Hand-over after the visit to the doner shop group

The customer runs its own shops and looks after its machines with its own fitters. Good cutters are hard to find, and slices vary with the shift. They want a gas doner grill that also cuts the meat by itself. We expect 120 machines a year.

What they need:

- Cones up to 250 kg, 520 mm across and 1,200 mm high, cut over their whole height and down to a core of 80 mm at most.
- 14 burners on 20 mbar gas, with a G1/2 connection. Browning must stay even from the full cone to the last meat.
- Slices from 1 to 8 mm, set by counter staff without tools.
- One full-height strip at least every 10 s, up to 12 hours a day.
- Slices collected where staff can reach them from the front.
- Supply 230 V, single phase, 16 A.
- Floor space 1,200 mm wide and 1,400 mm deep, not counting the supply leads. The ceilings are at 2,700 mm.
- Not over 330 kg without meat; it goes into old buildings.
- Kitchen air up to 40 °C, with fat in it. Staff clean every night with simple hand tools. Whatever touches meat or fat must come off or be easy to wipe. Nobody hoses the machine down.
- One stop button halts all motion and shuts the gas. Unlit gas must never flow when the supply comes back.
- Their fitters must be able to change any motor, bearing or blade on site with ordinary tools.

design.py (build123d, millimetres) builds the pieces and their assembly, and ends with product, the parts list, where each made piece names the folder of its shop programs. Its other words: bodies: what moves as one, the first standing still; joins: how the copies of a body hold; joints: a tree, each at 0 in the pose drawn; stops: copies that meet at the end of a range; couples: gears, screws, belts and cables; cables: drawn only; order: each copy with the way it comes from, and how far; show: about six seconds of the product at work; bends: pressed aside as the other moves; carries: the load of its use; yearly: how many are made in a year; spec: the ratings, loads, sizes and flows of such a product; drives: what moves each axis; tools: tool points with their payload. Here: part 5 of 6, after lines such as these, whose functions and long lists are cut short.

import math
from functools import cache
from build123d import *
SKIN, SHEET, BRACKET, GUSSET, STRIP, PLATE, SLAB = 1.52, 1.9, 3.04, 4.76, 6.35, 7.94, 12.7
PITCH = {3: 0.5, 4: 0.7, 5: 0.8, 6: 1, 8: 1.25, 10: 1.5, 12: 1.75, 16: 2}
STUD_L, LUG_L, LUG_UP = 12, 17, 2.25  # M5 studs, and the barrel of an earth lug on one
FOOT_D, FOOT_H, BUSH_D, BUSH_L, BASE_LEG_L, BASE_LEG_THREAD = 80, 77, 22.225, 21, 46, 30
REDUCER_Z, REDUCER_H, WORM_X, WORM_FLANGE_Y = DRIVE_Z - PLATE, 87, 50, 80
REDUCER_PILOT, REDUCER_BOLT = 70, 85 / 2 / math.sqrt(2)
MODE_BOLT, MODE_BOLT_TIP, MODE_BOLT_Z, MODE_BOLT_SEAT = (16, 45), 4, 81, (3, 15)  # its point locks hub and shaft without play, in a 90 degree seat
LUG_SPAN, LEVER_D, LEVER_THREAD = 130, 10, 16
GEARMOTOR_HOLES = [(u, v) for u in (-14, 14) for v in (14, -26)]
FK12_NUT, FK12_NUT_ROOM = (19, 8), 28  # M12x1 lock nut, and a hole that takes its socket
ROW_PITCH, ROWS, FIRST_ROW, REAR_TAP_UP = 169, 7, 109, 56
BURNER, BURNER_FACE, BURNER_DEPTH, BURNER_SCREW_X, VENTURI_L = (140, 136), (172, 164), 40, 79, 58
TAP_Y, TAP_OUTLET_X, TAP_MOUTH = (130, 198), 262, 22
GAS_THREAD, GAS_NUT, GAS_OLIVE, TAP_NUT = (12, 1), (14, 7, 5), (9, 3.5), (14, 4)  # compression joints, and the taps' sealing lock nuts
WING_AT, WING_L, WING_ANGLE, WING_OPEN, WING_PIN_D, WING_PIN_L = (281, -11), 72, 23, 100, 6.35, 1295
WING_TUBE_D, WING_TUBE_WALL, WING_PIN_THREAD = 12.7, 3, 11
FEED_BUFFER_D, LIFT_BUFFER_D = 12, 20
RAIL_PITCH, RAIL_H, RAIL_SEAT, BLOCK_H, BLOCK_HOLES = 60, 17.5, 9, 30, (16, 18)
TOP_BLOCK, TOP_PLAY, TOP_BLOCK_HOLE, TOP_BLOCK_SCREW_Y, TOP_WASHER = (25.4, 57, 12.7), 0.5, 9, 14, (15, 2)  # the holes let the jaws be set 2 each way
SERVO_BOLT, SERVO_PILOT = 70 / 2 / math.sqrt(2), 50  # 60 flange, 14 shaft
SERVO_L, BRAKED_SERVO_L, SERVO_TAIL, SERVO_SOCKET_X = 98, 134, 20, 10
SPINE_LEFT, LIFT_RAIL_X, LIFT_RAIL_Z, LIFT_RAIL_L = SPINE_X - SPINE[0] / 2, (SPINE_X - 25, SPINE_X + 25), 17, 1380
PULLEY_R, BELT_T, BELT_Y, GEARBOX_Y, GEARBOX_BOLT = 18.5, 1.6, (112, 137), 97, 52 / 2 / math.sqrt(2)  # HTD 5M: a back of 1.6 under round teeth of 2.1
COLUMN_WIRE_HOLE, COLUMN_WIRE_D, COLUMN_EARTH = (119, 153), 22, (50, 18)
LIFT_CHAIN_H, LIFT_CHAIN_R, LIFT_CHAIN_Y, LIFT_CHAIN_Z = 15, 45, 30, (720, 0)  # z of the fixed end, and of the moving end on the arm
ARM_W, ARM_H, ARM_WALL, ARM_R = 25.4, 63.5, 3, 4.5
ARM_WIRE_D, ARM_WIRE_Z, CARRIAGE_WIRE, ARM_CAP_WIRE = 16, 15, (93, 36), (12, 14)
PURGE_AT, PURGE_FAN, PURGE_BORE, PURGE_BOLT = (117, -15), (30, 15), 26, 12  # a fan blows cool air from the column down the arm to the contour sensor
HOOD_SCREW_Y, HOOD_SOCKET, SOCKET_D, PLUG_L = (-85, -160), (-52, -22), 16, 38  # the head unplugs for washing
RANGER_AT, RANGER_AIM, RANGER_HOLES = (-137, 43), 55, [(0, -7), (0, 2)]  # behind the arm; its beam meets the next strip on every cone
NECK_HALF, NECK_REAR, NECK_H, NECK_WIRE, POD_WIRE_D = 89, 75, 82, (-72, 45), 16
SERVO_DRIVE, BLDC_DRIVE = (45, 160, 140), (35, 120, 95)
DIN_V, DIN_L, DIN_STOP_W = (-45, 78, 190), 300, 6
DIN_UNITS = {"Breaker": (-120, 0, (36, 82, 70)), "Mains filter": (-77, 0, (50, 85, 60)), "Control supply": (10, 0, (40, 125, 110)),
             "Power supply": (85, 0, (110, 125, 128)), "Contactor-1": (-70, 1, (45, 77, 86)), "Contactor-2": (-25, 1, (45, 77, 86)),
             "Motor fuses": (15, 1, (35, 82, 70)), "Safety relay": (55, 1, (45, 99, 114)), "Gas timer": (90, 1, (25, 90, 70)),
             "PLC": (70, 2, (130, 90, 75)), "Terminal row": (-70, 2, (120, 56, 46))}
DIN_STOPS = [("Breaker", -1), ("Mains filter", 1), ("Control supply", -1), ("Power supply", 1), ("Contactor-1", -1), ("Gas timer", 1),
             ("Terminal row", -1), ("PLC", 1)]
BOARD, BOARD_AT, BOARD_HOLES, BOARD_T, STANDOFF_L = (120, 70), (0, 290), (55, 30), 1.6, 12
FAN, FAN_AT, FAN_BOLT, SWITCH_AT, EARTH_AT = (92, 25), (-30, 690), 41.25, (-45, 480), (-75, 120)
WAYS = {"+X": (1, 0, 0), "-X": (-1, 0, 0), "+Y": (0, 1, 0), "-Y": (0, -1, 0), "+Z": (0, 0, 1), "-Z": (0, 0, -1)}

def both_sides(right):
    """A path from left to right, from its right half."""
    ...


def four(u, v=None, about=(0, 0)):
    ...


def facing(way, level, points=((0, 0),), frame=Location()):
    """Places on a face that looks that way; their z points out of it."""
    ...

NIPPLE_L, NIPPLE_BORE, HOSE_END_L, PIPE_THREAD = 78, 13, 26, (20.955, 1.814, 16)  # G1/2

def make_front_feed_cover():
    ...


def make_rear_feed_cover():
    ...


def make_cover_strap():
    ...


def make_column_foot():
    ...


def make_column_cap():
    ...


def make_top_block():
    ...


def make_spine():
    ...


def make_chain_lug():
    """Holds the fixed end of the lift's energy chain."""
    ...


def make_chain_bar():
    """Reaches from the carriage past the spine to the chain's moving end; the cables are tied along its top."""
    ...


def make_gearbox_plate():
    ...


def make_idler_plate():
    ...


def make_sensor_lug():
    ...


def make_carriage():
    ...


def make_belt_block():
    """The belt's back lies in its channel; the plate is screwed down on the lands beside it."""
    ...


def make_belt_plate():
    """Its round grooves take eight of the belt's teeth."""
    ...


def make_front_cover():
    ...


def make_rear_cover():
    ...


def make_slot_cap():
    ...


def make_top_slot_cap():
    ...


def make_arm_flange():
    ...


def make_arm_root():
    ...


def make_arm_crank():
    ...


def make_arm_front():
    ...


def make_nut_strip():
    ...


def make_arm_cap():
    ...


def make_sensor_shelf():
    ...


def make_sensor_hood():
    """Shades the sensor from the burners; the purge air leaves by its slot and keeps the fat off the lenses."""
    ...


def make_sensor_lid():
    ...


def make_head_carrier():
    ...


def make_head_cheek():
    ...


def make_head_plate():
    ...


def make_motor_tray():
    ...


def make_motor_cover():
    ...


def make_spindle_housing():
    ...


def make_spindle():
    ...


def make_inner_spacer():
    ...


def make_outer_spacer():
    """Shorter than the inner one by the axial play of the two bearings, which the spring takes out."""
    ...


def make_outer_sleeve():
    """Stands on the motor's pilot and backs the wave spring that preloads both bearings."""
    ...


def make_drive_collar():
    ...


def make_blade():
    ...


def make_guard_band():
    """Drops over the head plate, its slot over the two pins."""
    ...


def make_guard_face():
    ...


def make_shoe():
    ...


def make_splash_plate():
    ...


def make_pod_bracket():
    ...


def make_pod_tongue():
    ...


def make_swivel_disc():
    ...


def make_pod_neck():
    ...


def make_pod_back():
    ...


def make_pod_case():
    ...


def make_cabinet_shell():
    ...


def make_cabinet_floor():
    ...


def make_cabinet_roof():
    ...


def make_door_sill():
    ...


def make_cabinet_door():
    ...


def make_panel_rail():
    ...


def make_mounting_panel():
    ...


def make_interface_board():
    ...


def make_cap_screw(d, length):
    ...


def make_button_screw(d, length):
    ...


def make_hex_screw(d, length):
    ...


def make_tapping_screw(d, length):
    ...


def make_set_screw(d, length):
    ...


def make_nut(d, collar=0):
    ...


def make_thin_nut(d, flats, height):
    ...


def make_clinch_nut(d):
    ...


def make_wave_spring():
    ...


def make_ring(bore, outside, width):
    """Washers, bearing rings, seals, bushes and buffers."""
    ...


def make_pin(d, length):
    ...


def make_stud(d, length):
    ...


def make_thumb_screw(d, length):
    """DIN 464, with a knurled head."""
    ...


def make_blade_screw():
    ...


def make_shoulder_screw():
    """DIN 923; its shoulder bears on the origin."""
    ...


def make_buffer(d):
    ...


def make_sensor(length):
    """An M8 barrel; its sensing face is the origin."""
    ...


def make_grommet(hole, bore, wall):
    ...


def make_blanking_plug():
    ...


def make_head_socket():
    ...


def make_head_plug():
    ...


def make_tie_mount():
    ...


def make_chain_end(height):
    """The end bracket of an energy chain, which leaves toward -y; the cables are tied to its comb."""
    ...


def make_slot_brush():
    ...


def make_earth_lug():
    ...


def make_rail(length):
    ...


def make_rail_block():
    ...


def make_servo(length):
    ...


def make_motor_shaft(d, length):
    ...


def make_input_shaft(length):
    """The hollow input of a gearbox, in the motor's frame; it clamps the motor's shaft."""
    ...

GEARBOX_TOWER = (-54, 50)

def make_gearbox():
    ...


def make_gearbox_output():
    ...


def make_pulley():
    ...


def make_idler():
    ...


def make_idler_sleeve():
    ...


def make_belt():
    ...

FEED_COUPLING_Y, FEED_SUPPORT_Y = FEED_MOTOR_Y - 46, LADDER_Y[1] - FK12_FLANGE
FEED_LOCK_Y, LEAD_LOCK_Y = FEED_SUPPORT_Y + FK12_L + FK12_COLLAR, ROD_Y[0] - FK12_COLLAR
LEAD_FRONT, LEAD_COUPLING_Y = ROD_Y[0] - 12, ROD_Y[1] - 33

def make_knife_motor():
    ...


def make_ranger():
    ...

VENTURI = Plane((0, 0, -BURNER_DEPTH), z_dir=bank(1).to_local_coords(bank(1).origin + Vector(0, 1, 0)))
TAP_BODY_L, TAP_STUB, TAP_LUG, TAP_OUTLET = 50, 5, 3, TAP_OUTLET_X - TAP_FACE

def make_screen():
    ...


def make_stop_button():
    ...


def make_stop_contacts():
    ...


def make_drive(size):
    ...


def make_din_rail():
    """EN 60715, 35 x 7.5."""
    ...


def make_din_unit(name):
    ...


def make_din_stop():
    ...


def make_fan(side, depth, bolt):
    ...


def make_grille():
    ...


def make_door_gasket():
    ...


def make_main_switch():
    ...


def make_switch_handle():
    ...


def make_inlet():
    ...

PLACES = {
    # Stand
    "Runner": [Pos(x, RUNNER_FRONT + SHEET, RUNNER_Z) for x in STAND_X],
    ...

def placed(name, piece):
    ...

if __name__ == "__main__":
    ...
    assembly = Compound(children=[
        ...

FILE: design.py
        *placed("Front feed cover", make_front_feed_cover()),  # Front feed cover
        *placed("Rear feed cover", make_rear_feed_cover()),  # Rear feed cover
        *placed("Cover strap", make_cover_strap()),  # Cover strap
        *placed("Cover strap screw", make_button_screw(4, 6)),  # Cover strap screw
        *placed("Feed cover screw", make_button_screw(4, 8)),  # Feed cover screw
        *placed("Column foot", make_column_foot()),  # Column foot
        *placed("Spine", make_spine()),  # Spine
        *placed("Column cap", make_column_cap()),  # Column cap
        *placed("Gearbox plate", make_gearbox_plate()),  # Gearbox plate
        *placed("Idler plate", make_idler_plate()),  # Idler plate
        *placed("Sensor lug", make_sensor_lug()),  # Sensor lug
        *placed("Chain lug", make_chain_lug()),  # Chain lug
        *placed("Column bolt", make_cap_screw(8, 25)),  # Column bolt
        *placed("Lift rail", make_rail(LIFT_RAIL_L)),  # Lift rail
        *placed("Lift rail screw", make_cap_screw(5, 16)),  # Lift rail screw
        *placed("Lift block", make_rail_block()),  # Lift block
        *placed("Carriage", make_carriage()),  # Carriage
        *placed("Carriage screw", make_cap_screw(5, 18)),  # Carriage screw

        *placed("Chain bar", make_chain_bar()),  # Chain bar
        *placed("Chain bar screw", make_cap_screw(4, 20)),  # Chain bar screw
        *placed("Lift chain end", make_chain_end(LIFT_CHAIN_H)),  # Lift chain end
        *placed("Lift chain screw", make_button_screw(4, 8)),  # Lift chain screw
        *placed("Carriage grommet", make_grommet(ARM_WIRE_D, 13, SLAB)),  # Carriage grommet
        *placed("Purge fan", make_fan(*PURGE_FAN, PURGE_BOLT)),  # Purge fan
        *placed("Purge fan screw", make_button_screw(3, 25)),  # Purge fan screw
        *placed("Lift buffer", make_buffer(LIFT_BUFFER_D)),  # Lift buffer
        *placed("Lift sensor", make_sensor(30)),  # Lift sensor
        *placed("Lift sensor nut", make_thin_nut(8, 13, 4)),  # Lift sensor nut
        *placed("Lift gearbox", make_gearbox()),  # Lift gearbox
        *placed("Gearbox output", make_gearbox_output()),  # Gearbox output
        *placed("Gearbox input", make_input_shaft(41)),  # Gearbox input
        *placed("Gearbox screw", make_button_screw(5, 16)),  # Gearbox screw
        *placed("Lift motor", make_servo(BRAKED_SERVO_L)),  # Lift motor
        *placed("Lift rotor", make_motor_shaft(14, 30)),  # Lift rotor
        *placed("Lift motor screw", make_cap_screw(5, 16)),  # Lift motor screw
        *placed("Lift pulley", make_pulley()),  # Lift pulley
        *placed("Pulley screw", make_set_screw(4, 6)),  # Pulley screw
        *placed("Idler", make_idler()),  # Idler
        *placed("Idler sleeve", make_idler_sleeve()),  # Idler sleeve
        *placed("Idler bolt", make_cap_screw(10, 60)),  # Idler bolt
        *placed("Idler nut", make_nut(10, 2.4)),  # Idler nut
        *placed("Tension screw", make_set_screw(4, 20)),  # Tension screw
        *placed("Lift belt", make_belt()),  # Lift belt
        *placed("Belt block", make_belt_block()),  # Belt block
        *placed("Belt plate", make_belt_plate()),  # Belt plate
        *placed("Belt screw", make_cap_screw(5, 20)),  # Belt screw
        *placed("Belt block screw", make_cap_screw(5, 45)),  # Belt block screw
        *placed("Top block", make_top_block()),  # Top block
        *placed("Top block washer", make_ring(5.3, *TOP_WASHER)),  # Top block washer
        *placed("Top block screw", make_hex_screw(5, 25)),  # Top block screw
        *placed("Front cover", make_front_cover()),  # Front cover
        *placed("Rear cover", make_rear_cover()),  # Rear cover
        *placed("Slot cap", make_slot_cap()),  # Slot cap
        *placed("Top slot cap", make_top_slot_cap()),  # Top slot cap
        *placed("Front cover screw", make_button_screw(4, 8)),  # Front cover screw
        *placed("Rear cover screw", make_button_screw(4, 8)),  # Rear cover screw
        *placed("Slot cap screw", make_button_screw(4, 6)),  # Slot cap screw
        *placed("Slot cap nut", make_clinch_nut(4)),  # Slot cap nut
        *placed("Slot brush", make_slot_brush()),  # Slot brush
        *placed("Column grommet", make_grommet(COLUMN_WIRE_D, 19, SLAB)),  # Column grommet
        *placed("Tie mount", make_tie_mount()),  # Tie mount
        *placed("Arm flange", make_arm_flange()),  # Arm flange
        *placed("Arm root", make_arm_root()),  # Arm root
        *placed("Arm crank", make_arm_crank()),  # Arm crank
        *placed("Arm front", make_arm_front()),  # Arm front
        *placed("Nut strip", make_nut_strip()),  # Nut strip
        *placed("Arm cap", make_arm_cap()),  # Arm cap
        *placed("Arm screw", make_cap_screw(6, 20)),  # Arm screw
        *placed("Arm grommet", make_grommet(ARM_WIRE_D, 10, SLAB + PLATE)),  # Arm grommet
        *placed("Arm cap grommet", make_grommet(ARM_CAP_WIRE[0], 6.2, SHEET)),  # Arm cap grommet
        *placed("Head carrier", make_head_carrier()),  # Head carrier
        *placed("Head cheek", make_head_cheek()),  # Head cheek
        *placed("Head plate", make_head_plate()),  # Head plate
        *placed("Motor tray", make_motor_tray()),  # Motor tray
        *placed("Carrier screw", make_button_screw(6, 12)),  # Carrier screw
        *placed("Spindle housing", make_spindle_housing()),  # Spindle housing
        *placed("Spindle housing screw", make_button_screw(5, 16)),  # Spindle housing screw
        *placed("Spindle bearing outer", make_ring(20.8, 32, 9)),  # Spindle bearing outer
        *placed("Spindle bearing inner", make_ring(15, 20.4, 9)),  # Spindle bearing inner
        *placed("Spindle seal", make_ring(17.5, 28.2, 7)),  # Spindle seal
        *placed("Spindle", make_spindle()),  # Spindle
        *placed("Inner spacer", make_inner_spacer()),  # Inner spacer
        *placed("Outer spacer", make_outer_spacer()),  # Outer spacer
        *placed("Drive collar", make_drive_collar()),  # Drive collar
        *placed("Outer sleeve", make_outer_sleeve()),  # Outer sleeve
        *placed("Preload spring", make_wave_spring()),  # Preload spring
        *placed("Collar screw", make_set_screw(4, 8)),  # Collar screw
        *placed("Housing plug", make_blanking_plug()),  # Housing plug
        *placed("Knife motor", make_knife_motor()),  # Knife motor
        *placed("Knife rotor", make_motor_shaft(8, 21)),  # Knife rotor
        *placed("Knife motor screw", make_cap_screw(4, 12)),  # Knife motor screw
        *placed("Blade", make_blade()),  # Blade
        *placed("Blade pin", make_pin(3, 6)),  # Blade pin
        *placed("Blade screw", make_blade_screw()),  # Blade screw
        *placed("Motor cover", make_motor_cover()),  # Motor cover
        *placed("Motor cover screw", make_button_screw(4, 6)),  # Motor cover screw
        *placed("Head socket", make_head_socket()),  # Head socket
        *placed("Head socket nut", make_thin_nut(SOCKET_D, 19, 3)),  # Head socket nut
        *placed("Head plug", make_head_plug()),  # Head plug
        *placed("Guard band", make_guard_band()),  # Guard band
        *placed("Guard face", make_guard_face()),  # Guard face
        *placed("Guard pin", make_pin(4, 12)),  # Guard pin
        *placed("Guard screw", make_thumb_screw(4, 6)),  # Guard screw
        *placed("Shoe", make_shoe()),  # Shoe
        *placed("Shoe pin", make_pin(4, 8)),  # Shoe pin
        *placed("Shoe screw", make_thumb_screw(4, 8)),  # Shoe screw
        *placed("Shoe guide screw", make_shoulder_screw()),  # Shoe guide screw
        *placed("Splash plate", make_splash_plate()),  # Splash plate
        *placed("Splash screw", make_thumb_screw(4, 6)),  # Splash screw
        *placed("Contour sensor", make_ranger()),  # Contour sensor
        *placed("Contour sensor screw", make_button_screw(3, 12)),  # Contour sensor screw
        *placed("Sensor shelf", make_sensor_shelf()),  # Sensor shelf
        *placed("Sensor hood", make_sensor_hood()),  # Sensor hood
        *placed("Sensor lid", make_sensor_lid()),  # Sensor lid
        *placed("Sensor hood screw", make_button_screw(4, 8)),  # Sensor hood screw
        *placed("Purge grommet", make_grommet(ARM_WIRE_D, 13, ARM_WALL)),  # Purge grommet
        *placed("Pod bracket", make_pod_bracket()),  # Pod bracket
        *placed("Pod tongue", make_pod_tongue()),  # Pod tongue
        *placed("Pod bracket screw", make_button_screw(6, 10)),  # Pod bracket screw
        *placed("Bracket grommet", make_grommet(POD_WIRE_D, 13, 2 * BRACKET)),  # Bracket grommet
        *placed("Swivel disc", make_swivel_disc()),  # Swivel disc
        *placed("Pod neck", make_pod_neck()),  # Pod neck
        *placed("Pod back", make_pod_back()),  # Pod back
        *placed("Swivel stud", make_pin(8, 20)),  # Swivel stud
        *placed("Stop stud", make_pin(5, 10)),  # Stop stud
        *placed("Swivel washer", make_ring(8.4, 16, 0.5)),  # Swivel washer
        *placed("Swivel nut", make_nut(8, 2.4)),  # Swivel nut
        *placed("Neck grommet", make_grommet(POD_WIRE_D, 13, SHEET)),  # Neck grommet
        *placed("Pod case", make_pod_case()),  # Pod case
        *placed("Pod screw", make_button_screw(4, 6)),  # Pod screw
        *placed("Pod nut", make_clinch_nut(4)),  # Pod nut
        *placed("Screen stud", make_stud(3, 10)),  # Screen stud
        *placed("Touch screen", make_screen()),  # Touch screen
        *placed("Screen nut", make_nut(3)),  # Screen nut
        *placed("Stop button", make_stop_button()),  # Stop button
        *placed("Stop contacts", make_stop_contacts()),  # Stop contacts
        *placed("Cabinet shell", make_cabinet_shell()),  # Cabinet shell
        *placed("Cabinet floor", make_cabinet_floor()),  # Cabinet floor
        *placed("Cabinet roof", make_cabinet_roof()),  # Cabinet roof
        *placed("Door sill", make_door_sill()),  # Door sill
        *placed("Panel rail", make_panel_rail()),  # Panel rail
        *placed("Cabinet screw", make_cap_screw(6, 10)),  # Cabinet screw
        *placed("Earth stud", make_stud(5, STUD_L)),  # Earth stud
        *placed("Earth washer", make_ring(5.3, 10, 0.6)),  # Earth washer
        *placed("Earth lug", make_earth_lug()),  # Earth lug
        *placed("Earth nut", make_nut(5)),  # Earth nut
        *placed("Cabinet door", make_cabinet_door()),  # Cabinet door
        *placed("Door gasket", make_door_gasket()),  # Door gasket
        *placed("Door screw", make_tapping_screw(3.5, 9.5)),  # Door screw
        *placed("Mounting panel", make_mounting_panel()),  # Mounting panel
        *placed("Panel stud", make_stud(5, STUD_L)),  # Panel stud
        *placed("Panel nut", make_nut(5)),  # Panel nut
        *placed("Servo drive", make_drive(SERVO_DRIVE)),  # Servo drive
        *placed("Brushless driver", make_drive(BLDC_DRIVE)),  # Brushless driver
        *placed("Drive screw", make_button_screw(4, 8)),  # Drive screw
        *placed("DIN rail", make_din_rail()),  # DIN rail
        *placed("DIN rail screw", make_button_screw(4, 6)),  # DIN rail screw
        *placed("Breaker", make_din_unit("Breaker")),  # Breaker
        *placed("Mains filter", make_din_unit("Mains filter")),  # Mains filter
        *placed("Contactor", make_din_unit("Contactor-1")),  # Contactor
        *placed("Safety relay", make_din_unit("Safety relay")),  # Safety relay
        *placed("Power supply", make_din_unit("Power supply")),  # Power supply
        *placed("Control supply", make_din_unit("Control supply")),  # Control supply
        *placed("Motor fuses", make_din_unit("Motor fuses")),  # Motor fuses
        *placed("Gas timer", make_din_unit("Gas timer")),  # Gas timer
        *placed("PLC", make_din_unit("PLC")),  # PLC
        *placed("Terminal row", make_din_unit("Terminal row")),  # Terminal row
        *placed("Rail stop", make_din_stop()),  # Rail stop
        *placed("Standoff", make_ring(3, 4.2, STANDOFF_L)),  # Standoff
        *placed("Interface board", make_interface_board()),  # Interface board
        *placed("Board screw", make_button_screw(3, 6)),  # Board screw
        *placed("Fan", make_fan(*FAN, FAN_BOLT)),  # Fan
        *placed("Filter grille", make_grille()),  # Filter grille
        *placed("Fan screw", make_tapping_screw(4.2, 19)),  # Fan screw
        *placed("Grille screw", make_tapping_screw(4.2, 16)),  # Grille screw
        *placed("Main switch", make_main_switch()),  # Main switch
        *placed("Switch screw", make_button_screw(4, 8)),  # Switch screw
        *placed("Switch handle", make_switch_handle()),  # Switch handle
        *placed("Mains inlet", make_inlet()),  # Mains inlet
        *placed("Inlet screw", make_button_screw(3, 8)),  # Inlet screw
    ])


# What is made and what is bought

STAINLESS, ALUMINIUM = "stainless steel 304", "aluminium 6061-T6"
FOOT = "swivel levelling foot 80, M12 stainless stem, 5 kN"
SERVO = "AC servo motor 230 V 400 W, 1.27 Nm, 3000 rpm, 60 flange, IP65, absolute encoder"
BRAKED_SERVO = SERVO + ", 24 V holding brake"
BRUSHLESS = "brushless motor 24 V 180 W, 0.57 Nm, 3000 rpm, 57 flange, IP65, Hall sensors"
GEARMOTOR = "brushless worm gear motor 24 V 90 W, 11.5:1, not self-locking, 1.8 Nm, 260 rpm, Hall sensors"
REDUCER = "low-backlash worm reducer size 50, 80:1, 65 Nm, bore 25"
PLANETARY = "right-angle planetary gearbox size 60, 5:1"
BALL_SCREW = "ball screw SFU1605 x 520 with nut, ends machined"
LEAD_SCREW = "lead screw Tr20x4 x 480 with bronze block nut, ends machined"
SUPPORT = "fixed screw support FK12 with an angular-contact bearing pair and collars"
LOCK_NUT = "self-locking bearing nut M12x1, 19 across flats, 8 thick"
TAPER = "taper roller bearing 30205"
BLOCK = "linear guide block HGH20CA"
IDLER = "toothed idler HTD 5M, 24 teeth, 25 wide, on two ball bearings"
TAP = "gas tap with flame-failure valve, M10x1 inlet with gas thread sealant, compression outlet for 1/4 inch tube"
RADIANT = "ceramic radiant gas burner 2.8 kW with jet, mesh, thermocouple and compression inlet"
SENSOR = "inductive proximity switch M8 x 30, 2 mm on all metals, PNP, 24 V"
BUFFER = "rubber-faced buffer 12 x 8 with M4 stud"
SENSOR_NUT = "thin nut ISO 8675 M8x1, A2"
THUMB_SCREW = "knurled thumb screw DIN 464 M4x6, A2"
WELD_STUD = "weld stud ISO 13918 M5x12, A2"
WELD_PIN = "weld pin ISO 13918 6x10, A2"
BALL_LEVER = "lever handle, ball 25 on a 10 shank with an M8 end, A2"
HOSE_END = "gas hose end DN12, G1/2 swivel nut with flat seal"


def made(folder, material=STAINLESS, finish="stainless steel", **more):
    return {"folder": folder, "material": material, "finish": finish, **more}


def standard(size):
    return {"bought": size, "finish": "stainless steel"}


def hard_clinch(size):
    """The hardened grade of a self-clinching nut or stud, which is made for 304 sheet."""
    return {**standard(size), "material": "stainless steel 420"}


def bought(name, finish, grams, **more):
    return {"bought": name, "finish": finish, "grams": grams, **more}


def male(d, start, end, pitch=None):
    return [{"male": True, "d": d, "pitch": pitch or PITCH[d], "from": [0, 0, start], "to": [0, 0, end]}]


def female(d, way, level, depth, points=((0, 0),), pitch=None):
    return [{"male": False, "d": d, "pitch": pitch or PITCH[d], "from": point(at), "to": point(at, 0, 0, depth)} for at in facing(way, level, points)]


def point(frame, x=0, y=0, z=0):
    return [round(v, 3) for v in (frame * Pos(x, y, z)).position]


def normal(frame):
    return [round(v, 5) for v in Plane(frame).z_dir]


def gas_thread(mouth):
    return [{"male": True, "d": GAS_THREAD[0], "pitch": GAS_THREAD[1], "from": point(mouth), "to": point(mouth, 0, 0, -10)}]


VALVE_THREAD = [{"male": True, "d": PIPE_THREAD[0], "pitch": PIPE_THREAD[1], "from": [-50, 0, 17], "to": [-34, 0, 17]}]
PIECES = {
    # Stand
    "Runner": made("runner"),
    "Leg": made("leg"),
    "Cross rail": made("cross_rail"),
    "Right arm": made("right_arm"),
    "Left arm": made("left_arm"),
    "Left rail": made("left_rail"),
    "Front tie": made("front_tie"),
    "Bearer": made("bearer"),
    "Stand cap": made("tube_cap"),
    "Stand sleeve": made("tube_sleeve"),
    "Foot cup": made("foot_cup"),
    "Foot bush": made("foot_bush"),
    "Foot pad": bought(FOOT, "black plastic", 70, material="PA6-GF30"),
    "Foot stem": bought(FOOT, "stainless steel", 70, threads=male(12, FOOT_H, 32)),
    "Foot nut": bought("thin nut ISO 4035 M12, A2", "stainless steel", 8, threads=female(12, "+Z", 0, 6)),
    # Base, posts and holder
    "Deck": made("deck"),
    "Deck stud": hard_clinch("STUD M5x12"),
    "Side beam": made("side_beam"),
    "Beam sleeve": made("beam_sleeve"),
    "Cross beam": made("cross_beam"),
    "Spit beam": made("spit_beam"),
    "Drive ledge": made("drive_ledge"),
    "Drive plate": made("drive_plate"),
    "Ledge screw": standard("ISO4762 M8x20"),
    "Base leg": made("base_leg"),
    "Floor bush": made("base_leg"),
    "Tray bearer": made("tray_bearer"),
    "Side strap": made("side_strap"),
    "Valve bracket": made("valve_bracket"),
    "Post": made("post"),
    "Post bridge": made("post_bridge"),
    "Holder arm": made("holder_arm"),
    "Post cap": made("tube_cap"),
    "Bridge sleeve": made("tube_sleeve"),
    "Holder sleeve": made("holder_sleeve"),
    "Holder pin": made("holder_pin"),
    "Holder bush": bought("graphite bronze bush 12 x 16 r6 x 16, dry running to 300 C", "bronze", 11),
    "Holder screw": bought("wing screw DIN 316 M6x12, A2", "stainless steel", 9, threads=male(6, 0, -12)),
    "Belly cover": made("belly_cover"),
    "Belly screw": standard("TAPPING 4.2x9.5"),
    "Drip tray": made("drip_tray"),
    "Tray collar": made("tray_collar"),
    "Tray end": made("tray_end"),
    "Tray pin": bought(WELD_PIN, "stainless steel", 2, material=STAINLESS),
    "Meat pan": made("meat_pan"),
    "Pan side": made("pan_side"),
    "Heating mat": bought("silicone heating mat 230 V 400 W with thermostat and thermal fuse", "#b5482a plastic", 150, material="silicone"),
    "Warmer": made("warmer"),
    "Warmer nut": standard("ISO4032 M5"),
    "Warmer gland": {"bought": "GLAND M12", "finish": "nickel"},
    "Gland nut": bought("gland lock nut M12x1.5, nickel-plated brass", "nickel", 2, threads=female(12, "+Z", 0, 2.8, pitch=1.5)),
    "Base grommet": bought("rubber sleeve grommet for a 16 hole, 27 long", "black rubber", 3, material="rubber EPDM"),
    "Strainer": made("strainer"),
    "Strainer nut": standard("DIN466 M5"),
    "Strap bolt": standard("ISO4762 M8x60"),
    "Strap nut": standard("ISO4032 M8"),
    "Gas valve": bought("gas solenoid valve G1/2, normally closed, 24 V 8 W", "brass", 600,
                        threads=female(5, "+Z", 0, 9, [(-12, 0), (12, 0)]) + VALVE_THREAD),
    "Valve hose end": bought(HOSE_END, "brass", 60, threads=female(PIPE_THREAD[0], "-Z", 0, 12, pitch=PIPE_THREAD[1])),
    "Valve screw": standard("ISO4762 M5x10"),
    # Top frame
    "Top beam": made("top_beam"),
    "Guide beam": made("guide_beam"),
    "Top cross": made("top_cross"),
    "Rear cross": made("rear_cross"),
    "Frame cap": made("tube_cap"),
    "Frame sleeve": made("tube_sleeve"),
    "Guide beam cap": made("guide_beam_cap"),
    "Top rail": made("top_rail"),
    "Frame bolt": standard("ISO4762 M8x100"),
    "Frame nut": standard("ISO4032 M8"),
    # Spit and its drive
    "Worm reducer": bought(REDUCER, "aluminium", 2100, threads=female(8, "-Z", 0, 16, four(REDUCER_BOLT))
                           + female(5, "-Y", WORM_FLANGE_Y, 10, four(SERVO_BOLT, about=(WORM_X, -REDUCER_H / 2)))),
    "Worm wheel": bought(REDUCER, "bronze", 1100),
    "Worm": bought(REDUCER, "steel", 230),
    "Spit motor": bought(SERVO, "black paint", 1240),
    "Spit rotor": bought(SERVO, "steel", 60),
    "Spit motor screw": standard("ISO4762 M5x16"),
    "Bearing housing": made("bearing_housing"),
    "Housing screw": standard("ISO4762 M8x30"),
    "Taper cup": bought(TAPER, "steel", 50),
    "Taper cone": bought(TAPER, "steel", 100),
    "Spit seal": bought("FKM lip seal 32 x 52 x 7", "black rubber", 15, material="rubber FKM"),
    "Spit shaft": made("spit_shaft"),
    "Shaft key": bought("parallel key DIN 6885 A 8 x 7 x 50", "steel", 21),
    "Shaft washer": bought("large washer 8.4 x 35 x 3, A2", "stainless steel", 21),
    "Shaft screw": standard("ISO4762 M8x16"),
    "Pivot ball": standard("BALL 10"),
    "Hub": made("hub"),
    "Hub pin": standard("ISO2338 4x50"),
    "Spit mode bolt": bought("cone-point set screw ISO 4027 M16x45, A2", "stainless steel", 55, threads=male(MODE_BOLT[0], 0, 6 - MODE_BOLT[1])),
    "Spit": made("spit"),
    "Spit tip": made("spit_tip"),
    "Meat plate": made("meat_plate"),
    "Plate collar": made("plate_collar"),
    "Plate bolt": standard("ISO4762 M6x35"),
    "Plate nut": standard("ISO4032 M6"),
    "Meat cone": bought("doner meat cone, part cut", "#a65f3e paint", 75000, prop=True, material="meat"),
    # Heater guides and drive
    "Guide plate": made("guide_plate"),
    "Rod bracket": made("rod_bracket"),
    "Screw plate": made("screw_plate"),
    "Gearmotor plate": made("gearmotor_plate"),
    "Guide screw": standard("ISO4762 M6x35"),
    "Cable conduit": bought("nylon conduit bush 24 x 1.5 x 230", "black plastic", 30, material="PA6"),
    "Heater rod": made("heater_rod", "hardened shaft steel", finish="chrome"),
    "Rod shim": bought("shim ring 8 x 16 x 0.5, A2", "stainless steel", 0.6),
    "Rod screw": standard("ISO7380 M8x20"),
    "Rod buffer": bought("FKM buffer ring 18.5 x 30 x 4", "black rubber", 3, material="rubber FKM"),
    "Lead support": bought(SUPPORT, "blackened steel", 200),
    "Lead sleeve": bought(SUPPORT, "steel", 50),
    "Lead support screw": standard("ISO4762 M4x16"),
    "Lead lock nut": bought(LOCK_NUT, "blackened steel", 12, threads=female(12, "+Z", 0, FK12_NUT[1], pitch=1)),
    "Lead screw": bought(LEAD_SCREW, "steel", 950, threads=female(8, "+Z", LEAD_FRONT, LEVER_THREAD + 2) + male(12, LEAD_FRONT, LEAD_LOCK_Y + 2, 1)),
    "Lead nut": bought(LEAD_SCREW, "bronze", 340),
    "Lead coupling": bought("clamp coupling 25 x 30, bores 10 and 8", "aluminium", 32),
    "Hand knob": bought(BALL_LEVER, "black plastic", 32, material=STAINLESS, threads=male(8, 0, -LEVER_THREAD)),
    "Heater gearmotor": bought(GEARMOTOR, "zinc steel", 640, threads=female(4, "+Y", 0, 10, GEARMOTOR_HOLES)),
    "Gearmotor shaft": bought(GEARMOTOR, "steel", 17),
    "Gearmotor screw": standard("ISO4762 M4x16"),
    "Heater sensor": bought(SENSOR, "steel", 15, threads=male(8, 1, 26, 1)),
    "Heater sensor nut": bought(SENSOR_NUT, "stainless steel", 3, threads=female(8, "+Z", 0, 4, pitch=1)),
    "Sensor grommet": bought("rubber grommet for a 9 hole in 8 plate", "black rubber", 0.8, material="rubber EPDM"),
    "Drive cover": made("drive_cover"),
    "Drive cover screw": standard("ISO7380 M4x8"),
    "Heater mode bolt": bought(BALL_LEVER, "black plastic", 32, material=STAINLESS, threads=male(8, 0, -LEVER_THREAD)),
    # Heater
    "Heater floor": made("heater_floor", threads=female(6, "-Z", 0, BRACKET, both_sides([WING_AT]))),
    "Carriage bar": made("carriage_bar"),
    "Drive lug": made("drive_lug"),
    "Lug nut": bought("weld nut DIN 929 M8, A2", "stainless steel", 5, material=STAINLESS, threads=female(8, "+Z", 0, 6.8)),
    "Apron": made("apron"),
    "Left side": made("left_side"),
    "Right side": made("right_side"),
    "Burner wall": made("burner_wall"),
    "Heater roof": made("heater_roof"),
    "Heater back": made("heater_back"),
    "Back screw": standard("TAPPING 3.5x9.5"),
    "Ball bushing": bought("linear ball bushing block for a 3/4 inch shaft", "aluminium", 240),
    "Floating bushing": bought("floating plain bearing block for a 3/4 inch shaft, 2 each way, dry liner to 250 C", "aluminium", 190),
    "Bushing screw": standard("ISO4762 M5x40"),
    "Front manifold": made("front_manifold"),
    "Rear manifold": made("rear_manifold"),
    "Manifold link": made("manifold_link"),
    "Manifold plate": made("manifold_plate"),
    "Gas header": made("gas_header"),
    "Header cap": made("header_cap"),
    "Gas nipple": made("gas_nipple", threads=male(PIPE_THREAD[0], NIPPLE_L, NIPPLE_L - PIPE_THREAD[2], PIPE_THREAD[1])),
    "Heater hose end": bought(HOSE_END, "brass", 60, threads=female(PIPE_THREAD[0], "-Z", 0, 12, pitch=PIPE_THREAD[1])),
    "Manifold screw": standard("ISO7380 M5x8"),
    "Gas tap": bought(TAP, "brass", 120, threads=male(10, -TAP_STUB, TAP_STUB, 1) + gas_thread(Pos(TAP_MOUTH, 0, TAP_OUTLET) * Rot(0, 90, 0))),
    "Tap lock nut": bought("sealing lock nut M10x1 with a graphite ring, for gas", "brass", 3, threads=female(10, "+Z", 0, TAP_NUT[1], pitch=1)),
    "Tap plug": bought(TAP, "brass", 40),
    "Tap knob": bought("gas tap knob 44, push-on for a flatted 8 spindle", "black plastic", 25, material="PA6-GF30"),
    "Burner": bought(RADIANT, "stainless steel", 520, threads=gas_thread(VENTURI.offset(VENTURI_L).location)),
    "Plaque": bought(RADIANT, "#f0a050 paint", 230, material="ceramic"),
    "Burner mesh": bought(RADIANT, "#d8b878 paint", 30),
    "Burner screw": standard("TAPPING 3.5x9.5"),
    "Short gas tube": made("short_gas_tube", "copper", finish="copper"),
    "Long gas tube": made("long_gas_tube", "copper", finish="copper"),
    "Gas nut": bought("compression nut M12x1 for 1/4 inch tube", "brass", 7, threads=female(GAS_THREAD[0], "+Z", -GAS_NUT[1], GAS_NUT[1] + 2, pitch=GAS_THREAD[1])),
    "Gas olive": bought("olive for 1/4 inch tube", "brass", 0.9),
    "Wing": made("wing"),
    "Wing tube": made("wing_tube"),
    "Wing pin": made("wing_pin", threads=male(6, 0, WING_PIN_THREAD)),
    "Wing pin nut": standard("ISO4032 M6"),
    "Wing washer": standard("DIN137 M6"),
    "Wing stop": bought(WELD_PIN, "stainless steel", 2, material=STAINLESS),
    # Feed unit
    "Feed housing": made("feed_housing"),
    "Housing front": made("housing_front"),
    "Housing rear": made("housing_rear"),
    "Cabinet bar": made("cabinet_bar"),
    "Front strap": made("front_strap"),
    "Chain tray": made("chain_tray"),
    "Chain tray screw": standard("ISO4762 M6x35"),
    "Chain tray nut": hard_clinch("CLINCH M6"),
    "Pod bracket nut": hard_clinch("CLINCH M6"),
    "Housing grommet": bought("rubber grommet for a 25 hole", "black rubber", 3, material="rubber EPDM"),
    "Feed beam": made("feed_beam", ALUMINIUM, finish="aluminium"),
    "Beam screw": standard("ISO7380 M6x16"),
    "End plate": made("end_plate", ALUMINIUM, finish="aluminium"),
    "Support plate": made("support_plate", ALUMINIUM, finish="aluminium"),
    "Servo plate": made("servo_plate", ALUMINIUM, finish="aluminium"),
    "Ladder screw": standard("ISO4762 M5x35"),
    "Feed rail": bought("linear guide rail HGR20 x 480", "steel", 1060),
    "Feed rail screw": standard("ISO4762 M5x16"),
    "Feed block": bought(BLOCK, "steel", 300, threads=female(5, "-Z", BLOCK_H, 7, four(*BLOCK_HOLES))),
    "Saddle": made("saddle", ALUMINIUM, finish="aluminium"),
    "Saddle screw": standard("ISO4762 M5x25"),
    "Saddle wing": made("saddle_wing"),
    "Saddle skirt": made("saddle_skirt"),
    "Column seat": made("column_seat"),
    "Saddle wing screw": standard("ISO4762 M6x20"),
    "Chain shelf": made("chain_shelf"),
    "Feed chain end": bought("end bracket with tie comb for an energy chain 28 x 19, R57, 540 long", "black plastic", 8, material="PA6-GF30"),
    "Feed chain screw": standard("ISO7380 M4x8"),
    "Nut bracket": made("nut_bracket", ALUMINIUM, finish="aluminium"),
    "Nut bracket screw": standard("ISO4762 M6x30"),
    "Ball screw": bought(BALL_SCREW, "steel", 730, threads=male(12, FEED_COUPLING_Y - 1, FEED_LOCK_Y - 2, 1)),
    "Ball nut": bought(BALL_SCREW, "steel", 190),
    "Ball nut screw": standard("ISO4762 M5x20"),
    "Feed support": bought(SUPPORT, "blackened steel", 200),
    "Feed sleeve": bought(SUPPORT, "steel", 50),
    "Feed support screw": standard("ISO4762 M4x20"),
    "Feed lock nut": bought(LOCK_NUT, "blackened steel", 12, threads=female(12, "+Z", 0, FK12_NUT[1], pitch=1)),
    "End bearing outer": standard("BEARING 6000"),
    "End bearing inner": standard("BEARING 6000"),
    "Feed coupling": bought("clamp coupling 25 x 30, bores 10 and 14", "aluminium", 28),
    "Feed motor": bought(SERVO, "black paint", 1240),
    "Feed rotor": bought(SERVO, "steel", 60),
    "Feed motor screw": standard("ISO4762 M5x20"),
    "Feed buffer": bought(BUFFER, "black rubber", 3, threads=male(4, 0, -10)),
    "Feed sensor": bought("inductive proximity switch M8 x 50, 2 mm on all metals, PNP, 24 V", "steel", 22, threads=male(8, 1, 48, 1)),
    "Feed sensor nut": bought(SENSOR_NUT, "stainless steel", 3, threads=female(8, "+Z", 0, 4, pitch=1)),
    "Front feed cover": made("front_feed_cover"),
    "Rear feed cover": made("rear_feed_cover"),
    "Cover strap": made("cover_strap"),
    "Cover strap screw": standard("ISO7380 M4x6"),
    "Feed cover screw": standard("ISO7380 M4x8"),
    # Column
    "Column foot": made("column_foot"),
    "Spine": made("spine"),
    "Column cap": made("column_cap"),
    "Gearbox plate": made("gearbox_plate"),
    "Idler plate": made("idler_plate"),
    "Sensor lug": made("sensor_lug"),
    "Chain lug": made("chain_lug"),
    "Column bolt": standard("ISO4762 M8x25"),
    "Lift rail": bought("linear guide rail HGR20 x 1380", "steel", 3050),
    "Lift rail screw": standard("ISO4762 M5x16"),
    "Lift block": bought(BLOCK, "steel", 300, threads=female(5, "-Z", BLOCK_H, 7, four(*BLOCK_HOLES))),
    "Carriage": made("carriage", ALUMINIUM, finish="aluminium"),
    "Carriage screw": standard("ISO4762 M5x18"),
    "Chain bar": made("chain_bar", ALUMINIUM, finish="aluminium"),
    "Chain bar screw": standard("ISO4762 M4x20"),
    "Lift chain end": bought("end bracket with tie comb for an energy chain 28 x 15, R45, 780 long", "black plastic", 7, material="PA6-GF30"),
    "Lift chain screw": standard("ISO7380 M4x8"),
    "Carriage grommet": bought("rubber sleeve grommet for a 16 hole, 13 long", "black rubber", 2, material="rubber EPDM"),
    "Purge fan": bought("fan 30 x 15, 24 V 1.5 W", "black plastic", 14, material="PBT-GF30"),
    "Purge fan screw": standard("ISO7380 M3x25"),
    "Lift buffer": bought("polyurethane buffer 20 x 8, 90 Shore A, with M4 stud", "black rubber", 6, threads=male(4, 0, -10)),
    "Lift sensor": bought(SENSOR, "steel", 15, threads=male(8, 1, 26, 1)),
    "Lift sensor nut": bought(SENSOR_NUT, "stainless steel", 3, threads=female(8, "+Z", 0, 4, pitch=1)),
    "Lift gearbox": bought(PLANETARY, "aluminium", 1430, threads=female(5, "-Y", 0, 11, four(GEARBOX_BOLT))
                           + female(5, "-Z", GEARBOX_TOWER[1], 12, four(SERVO_BOLT, about=(0, GEARBOX_TOWER[0])))),
    "Gearbox output": bought(PLANETARY, "steel", 160),
    "Gearbox input": bought(PLANETARY, "steel", 60),
    "Gearbox screw": standard("ISO7380 M5x16"),
    "Lift motor": bought(BRAKED_SERVO, "black paint", 1740),
    "Lift rotor": bought(BRAKED_SERVO, "steel", 60),
    "Lift motor screw": standard("ISO4762 M5x16"),
    "Lift pulley": bought("timing pulley HTD 5M, 24 teeth, 25 wide, bore 14 with a 5 keyway", "aluminium", 75,
                          threads=female(4, "+X", 9.3, 7, [(0, 12.5)])),
    "Pulley screw": standard("ISO4026 M4x6"),
    "Idler": bought(IDLER, "aluminium", 90),
    "Idler sleeve": bought(IDLER, "steel", 35),
    "Idler bolt": standard("ISO4762 M10x60"),
    "Idler nut": standard("ISO10511 M10"),
    "Tension screw": standard("ISO4026 M4x20"),
    "Lift belt": bought("timing belt HTD 5M, 25 wide, 3.7 thick, steel cord, 2740 long", "black rubber", 320, material="TPU"),
    "Belt block": made("belt_block", ALUMINIUM, finish="aluminium"),
    "Belt plate": made("belt_plate", ALUMINIUM, finish="aluminium"),
    "Belt screw": standard("ISO4762 M5x20"),
    "Belt block screw": standard("ISO4762 M5x45"),
    "Top block": made("top_block", "acetal (POM)", finish="black plastic"),
    "Top block washer": bought("heavy washer DIN 7349 5.3 x 15 x 2, A2", "stainless steel", 2.4),
    "Top block screw": standard("ISO4017 M5x25"),
    "Front cover": made("front_cover"),
    "Rear cover": made("rear_cover"),
    "Slot cap": made("slot_cap"),
    "Top slot cap": made("top_slot_cap"),
    "Front cover screw": standard("ISO7380 M4x8"),
    "Rear cover screw": standard("ISO7380 M4x8"),
    "Slot cap screw": standard("ISO7380 M4x6"),
    "Slot cap nut": hard_clinch("CLINCH M4"),
    "Slot brush": bought("self-adhesive strip brush, 34 high, 1324 long", "black plastic", 70, material="PA6", flexible=True),
    "Column grommet": bought("rubber sleeve grommet for a 22 hole, 13 long", "black rubber", 4, material="rubber EPDM"),
    "Tie mount": bought("self-adhesive cable tie mount 19 x 19", "white plastic", 1, material="PA6"),
    # Arm and knife head
    "Arm flange": made("arm_flange"),
    "Arm root": made("arm_root"),
    "Arm crank": made("arm_crank"),
    "Arm front": made("arm_front"),
    "Nut strip": made("nut_strip"),
    "Arm cap": made("arm_cap"),
    "Arm screw": standard("ISO4762 M6x20"),
    "Arm grommet": bought("silicone sleeve grommet for a 16 hole, 21 long", "black rubber", 2.5, material="silicone"),
    "Arm cap grommet": bought("silicone grommet for a 12 hole and a 6 cable", "black rubber", 1, material="silicone"),
    "Head carrier": made("head_carrier"),
    "Head cheek": made("head_cheek"),
    "Head plate": made("head_plate"),
    "Motor tray": made("motor_tray"),
    "Carrier screw": standard("ISO7380 M6x12"),
    "Spindle housing": made("spindle_housing", ALUMINIUM, finish="aluminium"),
    "Spindle housing screw": standard("ISO7380 M5x16"),
    "Spindle bearing outer": standard("BEARING 6002"),
    "Spindle bearing inner": standard("BEARING 6002"),
    "Spindle seal": bought("FKM lip seal 18 x 28 x 7", "black rubber", 5, material="rubber FKM"),
    "Spindle": made("spindle"),
    "Inner spacer": made("inner_spacer"),
    "Outer spacer": made("outer_spacer"),
    "Drive collar": made("drive_collar"),
    "Outer sleeve": made("outer_sleeve"),
    "Preload spring": bought("wave spring for a 6002 bearing, 26.5 x 31.5 x 0.4, free height 3, 60 N at 1.5", "steel", 1, material="spring steel",
                             flexible=True),
    "Collar screw": standard("ISO4026 M4x8"),
    "Housing plug": bought("silicone blanking plug for a 7 hole", "black rubber", 0.4, material="silicone"),
    "Knife motor": bought(BRUSHLESS, "black paint", 1180),
    "Knife rotor": bought(BRUSHLESS, "steel", 16),
    "Knife motor screw": standard("ISO4762 M4x12"),
    "Blade": made("blade", "stainless steel 420"),
    "Blade pin": standard("ISO2338 3x6"),
    "Blade screw": bought("blade screw M6x10 with a flat 20 head, A2", "stainless steel", 7, threads=male(6, 0, -10)),
    "Motor cover": made("motor_cover"),
    "Motor cover screw": standard("ISO7380 M4x6"),
    "Head socket": bought("panel socket M16, 3 poles 20 A and 5 signal poles, IP67", "nickel", 12, threads=male(SOCKET_D, 10, 2, 0.75) + male(SOCKET_D, 0, -7, 0.75)),
    "Head socket nut": bought("thin nut M16x0.75, nickel-plated brass", "nickel", 3, threads=female(SOCKET_D, "+Z", 0, 3, pitch=0.75)),
    "Head plug": bought("keyed cable plug M16, 3 poles 20 A and 5 signal poles, IP67", "nickel", 25, threads=female(SOCKET_D, "+Z", 3, 7, pitch=0.75)),
    "Guard band": made("guard_band"),
    "Guard face": made("guard_face"),
    "Guard pin": standard("ISO2338 4x12"),
    "Guard screw": bought(THUMB_SCREW, "stainless steel", 8, threads=male(4, 0, -6)),
    "Shoe": made("shoe"),
    "Shoe pin": standard("ISO2338 4x8"),
    "Shoe screw": bought("knurled thumb screw DIN 464 M4x8, A2", "stainless steel", 8, threads=male(4, 0, -8)),
    "Shoe guide screw": bought("shoulder screw DIN 923 M4x4, A2", "stainless steel", 2, threads=male(4, 0, -5)),
    "Splash plate": made("splash_plate"),
    "Splash screw": bought(THUMB_SCREW, "stainless steel", 8, threads=male(4, 0, -6)),
    "Contour sensor": bought("laser distance sensor 35 to 400 mm, 24 V, analogue output, IP67", "dark grey plastic", 35,
                             threads=female(3, "+Z", 0, 8, RANGER_HOLES)),
    "Contour sensor screw": standard("ISO7380 M3x12"),
    "Sensor shelf": made("sensor_shelf"),
    "Sensor hood": made("sensor_hood"),
    "Sensor lid": made("sensor_lid"),
    "Sensor hood screw": standard("ISO7380 M4x8"),
    "Purge grommet": bought("silicone grommet for a 16 hole", "black rubber", 1, material="silicone"),
    # Pod
    "Pod bracket": made("pod_bracket"),
    "Pod tongue": made("pod_tongue"),
    "Pod bracket screw": standard("ISO7380 M6x10"),
    "Bracket grommet": bought("rubber grommet for a 16 hole in 6 plate", "black rubber", 2, material="rubber EPDM"),
    "Swivel disc": made("swivel_disc", "acetal (POM)", finish="white plastic"),
    "Pod neck": made("pod_neck"),
    "Pod back": made("pod_back"),
    "Swivel stud": bought("weld stud ISO 13918 M8x20, A2", "stainless steel", 7, material=STAINLESS, threads=male(8, 2, 20)),
    "Stop stud": bought("weld pin ISO 13918 5x10, A2", "stainless steel", 2, material=STAINLESS),
    "Swivel washer": standard("DIN137 M8"),
    "Swivel nut": standard("ISO7040 M8"),
    "Neck grommet": bought("rubber grommet for a 16 hole", "black rubber", 1, material="rubber EPDM"),
    "Pod case": made("pod_case"),
    "Pod screw": standard("ISO7380 M4x6"),
    "Pod nut": hard_clinch("CLINCH M4"),
    "Screen stud": hard_clinch("STUD M3x10"),
    "Touch screen": bought("4.3 inch touch panel for rear mounting, with its gasket, 24 V 4 W, CAN", "#70787e plastic", 220),
    "Screen nut": standard("ISO4032 M3"),
    "Stop button": bought("emergency stop head 32, twist release, 22 mm", "#d8402e plastic", 25, threads=male(22, 0, -14, 1)),
    "Stop contacts": bought("contact block with ring nut, 2 NC, 24 V 2 A", "yellow plastic", 35, threads=female(22, "-Z", 0, 14, pitch=1)),
    # Cabinet
    "Cabinet shell": made("cabinet_shell"),
    "Cabinet floor": made("cabinet_floor"),
    "Cabinet roof": made("cabinet_roof"),
    "Door sill": made("door_sill"),
    "Panel rail": made("panel_rail"),
    "Cabinet screw": standard("ISO4762 M6x10"),
    "Earth stud": bought(WELD_STUD, "stainless steel", 2, material=STAINLESS, threads=male(5, 0.5, STUD_L)),
    "Earth washer": bought("serrated lock washer DIN 6798 A5.3", "stainless steel", 0.2),
    "Earth lug": bought("crimped ring lug M5 for 1.5 to 2.5 mm2", "copper", 1.5),
    "Earth nut": standard("ISO4032 M5"),
    "Cabinet door": made("cabinet_door"),
    "Door gasket": bought("self-adhesive closed-cell EPDM foam strip, 3 thick, 2300 long", "black rubber", 20, material="foam"),
    "Door screw": standard("TAPPING 3.5x9.5"),
    "Mounting panel": made("mounting_panel", "aluminium 5052-H32", finish="aluminium"),

    "Panel stud": bought(WELD_STUD, "stainless steel", 2, material=STAINLESS, threads=male(5, 0.5, STUD_L)),
    "Panel nut": standard("ISO4032 M5"),
    "Servo drive": bought("AC servo drive 230 V 400 W, 2.8 A rated, 9 A peak, CAN, quick stop, safe torque off", "dark grey plastic", 900),
    "Brushless driver": bought("brushless motor driver 24 V, 12 A rated, 20 A peak, with brake input and resistor", "black paint", 350),
    "Drive screw": standard("ISO7380 M4x8"),
    "DIN rail": bought("top-hat rail EN 60715 35 x 7.5 x 300", "zinc steel", 100),
    "DIN rail screw": standard("ISO7380 M4x6"),
    "Breaker": bought("circuit breaker with RCD, 2 poles, 230 V C16, DIN rail clip", "light grey plastic", 220),
    "Mains filter": bought("mains filter 250 V 16 A, DIN rail clip", "zinc steel", 400),
    "Contactor": bought("contactor 3 poles 32 A with a mirror contact, coil 24 V, DIN rail clip", "light grey plastic", 380),
    "Safety relay": bought("safety relay, 2 channels, 24 V, 3 instant and 3 contacts delayed 0.5 s, start input, DIN rail clip", "yellow plastic", 320),
    "Power supply": bought("power supply 230 V to 24 V 40 A 960 W, DIN rail clip", "aluminium", 2200),
    "Control supply": bought("power supply 230 V to 24 V 5 A 120 W, DIN rail clip", "aluminium", 600),
    "Motor fuses": bought("fuse holder 2 x 10 x 38 with fuses of 20 A and 10 A, DIN rail clip", "light grey plastic", 130),
    "Gas timer": bought("on-delay timer relay 24 V, fixed 90 s, contact 5 A, DIN rail clip", "light grey plastic", 90),
    "PLC": bought("PLC 24 V, 16 inputs, 12 outputs, analogue input, CAN, DIN rail clip", "dark grey plastic", 400),
    "Terminal row": bought("terminal blocks 4 mm2 with earth terminals and fuses, DIN rail clip", "light grey plastic", 250),
    "Rail stop": bought("screw-clamp end bracket for a 35 rail, 6 wide", "light grey plastic", 8),
    "Standoff": standard("STANDOFF M3x12"),
    "Interface board": made("interface_board", "FR4", finish="green plastic"),
    "Board screw": standard("ISO7380 M3x6"),
    "Fan": bought("fan 92 x 25, 24 V 3 W", "black plastic", 90, material="PBT-GF30"),
    "Filter grille": bought("louvred filter grille for a 92 fan, IP54", "light grey plastic", 45, material="ABS V0"),
    "Fan screw": standard("TAPPING 4.2x19"),
    "Grille screw": standard("TAPPING 4.2x16"),
    "Main switch": bought("main switch, 2 poles, 230 V 20 A", "black plastic", 130, threads=female(4, "-Z", 0, 9, [(-18, 0), (18, 0)])),
    "Switch screw": standard("ISO7380 M4x8"),
    "Switch handle": bought("push-on handle for a 6 square spindle", "red plastic", 15, material="PA6"),
    "Mains inlet": bought("appliance inlet IEC 60320 C20, 250 V 16 A, with sealing kit and plug lock, IP54", "black plastic", 25),
    "Inlet screw": standard("ISO7380 M3x8"),
}


def every(*names):
    """All copies of these pieces; a name with its number stands for that copy."""
    return [copy for name in names for copy in ([f"{name}-{k + 1}" for k in range(len(PLACES[name]))] if name in PLACES else [name])]


def some(name, *numbers):
    return [f"{name}-{k}" for k in numbers]


TAP_NUMBERS = range(1, 2 * ROWS + 1)
BODIES = {
    "frame": [],
    "holder": every("Holder pin", "Holder bush"),
    "spit": every("Worm wheel", "Taper cone", "Spit shaft", "Shaft key", "Shaft washer", "Shaft screw", "Pivot ball", "Hub", "Hub pin",
            "Spit mode bolt", "Spit", "Spit tip", "Meat plate", "Plate collar", "Plate bolt", "Plate nut", "Meat cone"),
    "spit rotor": every("Worm", "Spit rotor"),
    "lead screw": every("Lead sleeve", "Lead lock nut", "Lead screw", "Lead coupling", "Hand knob", "Gearmotor shaft"),
    "heater": every("Lead nut", "Heater mode bolt", "Heater floor", "Carriage bar", "Drive lug", "Lug nut", "Apron", "Left side", "Right side",
            "Burner wall", "Heater roof", "Heater back", "Back screw", "Ball bushing", "Floating bushing", "Bushing screw", "Front manifold",
            "Rear manifold", "Manifold link", "Manifold plate", "Gas header", "Header cap", "Gas nipple", "Heater hose end", "Manifold screw",
            "Gas tap", "Tap lock nut", "Burner", "Plaque", "Burner mesh", "Burner screw", "Short gas tube", "Long gas tube", "Gas nut", "Gas olive",
            "Wing pin", "Wing pin nut", "Wing washer", "Wing stop"),
    "column": every("Feed block", "Saddle", "Saddle screw", "Saddle wing", "Saddle skirt", "Column seat", "Saddle wing screw", "Chain shelf",
            "Feed chain end-2", *some("Feed chain screw", 3, 4), "Nut bracket", "Nut bracket screw", "Ball nut", "Ball nut screw", "Column foot",
            "Spine", "Column cap", "Gearbox plate", "Idler plate", "Sensor lug", "Chain lug", "Lift chain end-1", *some("Lift chain screw", 1, 2),
            "Column bolt", "Lift rail", "Lift rail screw", "Lift buffer", "Lift sensor", "Lift sensor nut", "Lift gearbox", "Gearbox screw",
            "Lift motor", "Lift motor screw", "Idler sleeve", "Idler bolt", "Idler nut", "Tension screw", "Lift belt", "Top block",
            "Top block washer", "Top block screw", "Front cover", "Rear cover", "Slot cap", "Top slot cap", "Front cover screw", "Rear cover screw",
            "Slot cap screw", "Slot cap nut", "Slot brush", "Column grommet", "Tie mount", "Earth stud-3", "Earth washer-3", "Earth lug-3",
            "Earth nut-3"),
    "feed screw": every("Ball screw", "Feed sleeve", "Feed lock nut", "End bearing inner", "Feed coupling", "Feed rotor"),
    "arm": every("Lift block", "Carriage", "Carriage screw", "Chain bar", "Chain bar screw", "Lift chain end-2", *some("Lift chain screw", 3, 4),
            "Carriage grommet", "Purge fan", "Purge fan screw", "Belt block", "Belt plate", "Belt screw", "Belt block screw", "Arm flange", "Arm root",
            "Arm crank", "Arm front", "Nut strip", "Arm cap", "Arm screw", "Arm grommet", "Arm cap grommet", "Head carrier", "Head cheek",
            "Head plate", "Motor tray", "Carrier screw", "Spindle housing", "Spindle housing screw", "Spindle bearing outer", "Spindle seal",
            "Outer spacer", "Outer sleeve", "Preload spring", "Housing plug", "Knife motor", "Knife motor screw", "Motor cover", "Motor cover screw",
            "Head socket", "Head socket nut", "Head plug", "Guard band", "Guard face", "Guard pin", "Guard screw", "Shoe pin", "Shoe screw",
            "Shoe guide screw", "Splash plate", "Splash screw", "Contour sensor", "Contour sensor screw", "Sensor shelf", "Sensor hood", "Sensor lid",
            "Sensor hood screw", "Purge grommet"),
    "lift pulley": every("Gearbox output", "Lift pulley", "Pulley screw"),
    "lift rotor": every("Gearbox input", "Lift rotor"),
    "idler": every("Idler"),
    "knife": every("Spindle bearing inner", "Spindle", "Inner spacer", "Drive collar", "Collar screw", "Knife rotor", "Blade", "Blade pin",
            "Blade screw"),
    "shoe": every("Shoe"),
    "pod": every("Pod neck", "Pod back", "Swivel stud", "Stop stud", "Swivel washer", "Swivel nut", "Neck grommet", "Pod case", "Pod screw",
            "Pod nut", "Screen stud", "Touch screen", "Screen nut", "Stop button", "Stop contacts"),
    "left wing": every("Wing-1", "Wing tube-1"),
    "right wing": every("Wing-2", "Wing tube-2"),
    **{f"tap {k}": [f"Tap plug-{k}", f"Tap knob-{k}"] for k in TAP_NUMBERS},
}


# What holds the pieces of one body together

def joined(how, table):
    return [[one, other, how] for one, others in table.items() for other in others]


def paired(how, first, second):
    return [[one, other, how] for one, other in zip(every(first), every(second))]


WELDS = {
    "Runner-1": some("Leg", 1, 2) + some("Stand cap", 1, 5) + some("Floor bush", 1, 2),
    "Runner-2": some("Leg", 3, 4) + some("Stand cap", 2, 6) + some("Floor bush", 3, 4),
    "Cross rail-1": some("Leg", 1, 3),
    "Cross rail-2": some("Leg", 2, 4),
    "Left rail-1": some("Leg", 1, 2) + some("Cross rail", 3, 4) + every("Stand cap-7", "Foot cup-6"),
    "Right arm-1": some("Leg", 3, 4) + some("Cross rail", 3, 4) + some("Stand cap", 4, 8) + some("Foot cup", 3, 4) + every("Stand sleeve-1"),
    "Cross rail-3": every("Left arm", "Bearer"),
    "Cross rail-4": some("Foot cup", 2, 8),
    "Left arm-1": every("Stand cap-3", "Foot cup-1"),
    "Front tie-1": every("Left rail", "Bearer", "Stand sleeve-2") + some("Stand cap", 9, 10) + some("Foot cup", 5, 7),
    "Deck-1": every("Side beam", "Cross beam", "Spit beam", "Drive ledge", "Tray bearer", "Side strap", "Valve bracket", "Post"),
    "Warmer-1": every("Earth stud-2"),
    "Side beam-1": every("Cross beam") + some("Base leg", 1, 2) + every("Beam sleeve")[:5],
    "Side beam-2": every("Cross beam") + some("Base leg", 3, 4) + every("Beam sleeve")[5:],
    **{f"Spit beam-{k}": every("Cross beam", f"Drive ledge-{k}") for k in (1, 2)},
    **{f"Post-{k}": ["Post bridge-1", f"Post cap-{k}"] for k in (1, 2)},
    "Holder arm-1": every("Post bridge", "Post cap-3") + some("Bridge sleeve", 1, 2),
    "Post bridge-1": some("Bridge sleeve", 3, 4),
    "Post cap-3": every("Holder sleeve"),
    "Drip tray-1": every("Tray collar", "Tray end", "Tray pin"),
    "Meat pan-1": every("Pan side"),
    "Top beam-1": every("Guide beam", "Top cross", "Rear cross") + some("Frame cap", 1, 2),
    "Guide beam-1": every("Guide beam cap", "Top rail"),
    **{f"Top cross-{k}": [f"Frame cap-{k + 2}", f"Frame sleeve-{k}"] for k in (1, 2)},
    "Rear cross-1": every("Frame cap-5") + some("Frame sleeve", 3, 4),
    "Spit-1": every("Spit tip"),
    "Meat plate-1": every("Plate collar"),
    "Guide plate-1": every("Rod bracket"),
    "Guide plate-2": every("Screw plate", "Gearmotor plate"),
    "Heater floor-1": every("Carriage bar", "Apron", "Left side", "Right side", "Burner wall", "Wing stop"),
    "Heater roof-1": every("Left side", "Right side", "Burner wall"),
    "Burner wall-1": every("Left side", "Right side"),
    "Drive lug-1": every("Carriage bar-2", "Lug nut"),
    "Front manifold-1": every("Manifold link", "Manifold plate"),
    "Rear manifold-1": every("Manifold link", "Manifold plate", "Gas header"),
    "Gas header-1": every("Header cap", "Gas nipple"),
    **{f"Wing-{k}": [f"Wing tube-{k}"] for k in (1, 2)},  # in short stitches
    "Feed housing-1": every("Housing front", "Housing rear", "Cabinet bar", "Chain tray", "Front strap", "Foot bush"),
    "Saddle skirt-1": every("Saddle wing-1", "Column seat-1"),
    "Saddle skirt-2": every("Saddle wing-2", "Column seat-2", "Chain shelf"),
    "Spine-1": every("Column foot", "Column cap", "Gearbox plate", "Idler plate", "Sensor lug", "Chain lug"),
    "Column foot-1": every("Gearbox plate", "Earth stud-3"),
    "Column cap-1": every("Idler plate"),
    "Arm root-1": every("Arm flange", "Arm crank"),
    "Arm front-1": every("Arm crank", "Nut strip", "Arm cap", "Sensor shelf"),
    "Sensor hood-1": every("Sensor lid"),
    "Head carrier-1": every("Head cheek", "Head plate"),
    "Head plate-1": every("Motor tray"),
    "Guard band-1": every("Guard face"),
    "Pod bracket-1": every("Pod tongue"),
    "Pod neck-1": every("Pod back", "Swivel stud", "Stop stud"),
    "Cabinet shell-1": every("Cabinet floor", "Cabinet roof", "Door sill", "Panel rail"),
    "Cabinet floor-1": every("Earth stud-1"),
    **{f"Panel rail-{k}": some("Panel stud", k, k + 2) for k in (1, 2)},
}
PRESSED = {
    "Deck-1": every("Deck stud"),
    "Holder pin-1": every("Holder bush"),
    "Bearing housing-1": every("Taper cup", "Spit seal"),
    "Spit shaft-1": every("Taper cone", "Shaft key"),
    "Hub-1": every("Hub pin"),
    "Ball screw-1": every("End bearing inner", "Feed sleeve"),
    "Lead screw-1": every("Lead sleeve"),
    "Spindle housing-1": every("Spindle seal", "Housing plug"),
    "Spindle-1": every("Spindle bearing inner", "Blade pin"),
    "Head plate-1": every("Guard pin"),
    **{f"Head cheek-{k}": [f"Shoe pin-{k}"] for k in (1, 2)},
    "Housing front-1": every("Pod bracket nut"),
    "Chain tray-1": every("Chain tray nut"),
    "Slot cap-1": some("Slot cap nut", 1, 2),
    "Top slot cap-1": some("Slot cap nut", 3, 4),
    "Pod back-1": every("Pod nut"),
    "Pod case-1": every("Screen stud"),
    "Mounting panel-1": every("Standoff"),
    "Main switch-1": every("Switch handle"),
}
CLAMPED = {
    "Feed coupling-1": every("Ball screw", "Feed rotor"),
    "Lead coupling-1": every("Lead screw", "Gearmotor shaft"),
    **{f"DIN rail-{row + 1}": every(*[name for name, unit in DIN_UNITS.items() if unit[1] == row])
       + [f"Rail stop-{k}" for k, (name, side) in enumerate(DIN_STOPS, 1) if DIN_UNITS[name][1] == row] for row in range(len(DIN_V))},
}
GLUED = {"Warmer-1": every("Heating mat"), "Rear cover-1": every("Slot brush"), "Spine-1": every("Tie mount"), "Cabinet door-1": every("Door gasket")}
GAS_TUBES = every("Short gas tube", "Long gas tube")
JOINS = [*joined("weld", WELDS), *joined("press", PRESSED), *joined("clamp", CLAMPED), *paired("press", "Tap knob", "Tap plug"),
         *[[olive, tube, "crimp"] for olive, tube in zip(every("Gas olive"), 2 * GAS_TUBES)],  # its nut swages each olive on the tube
         *joined("rests", {"Drip tray-1": every("Tray bearer"), "Meat pan-1": every("Left arm", "Right arm"), "Meat cone-1": every("Meat plate")}),
         *joined("glue", GLUED), *paired("glue", "Cable conduit", "Guide plate")]


# Axes

def hinge(name, on, frame, moves=None, **more):
    return {"name": name, "type": "hinge", "on": on, "moves": moves or name, "at": point(frame), "axis": normal(frame), **more}


def slide(name, on, moves, frame, way, travel, **more):
    return {"name": name, "type": "slide", "on": on, "moves": moves, "at": point(frame), "axis": list(WAYS[way]),
            "range": [round(end, 2) for end in travel], **more}


WING_SHUT = -3.7
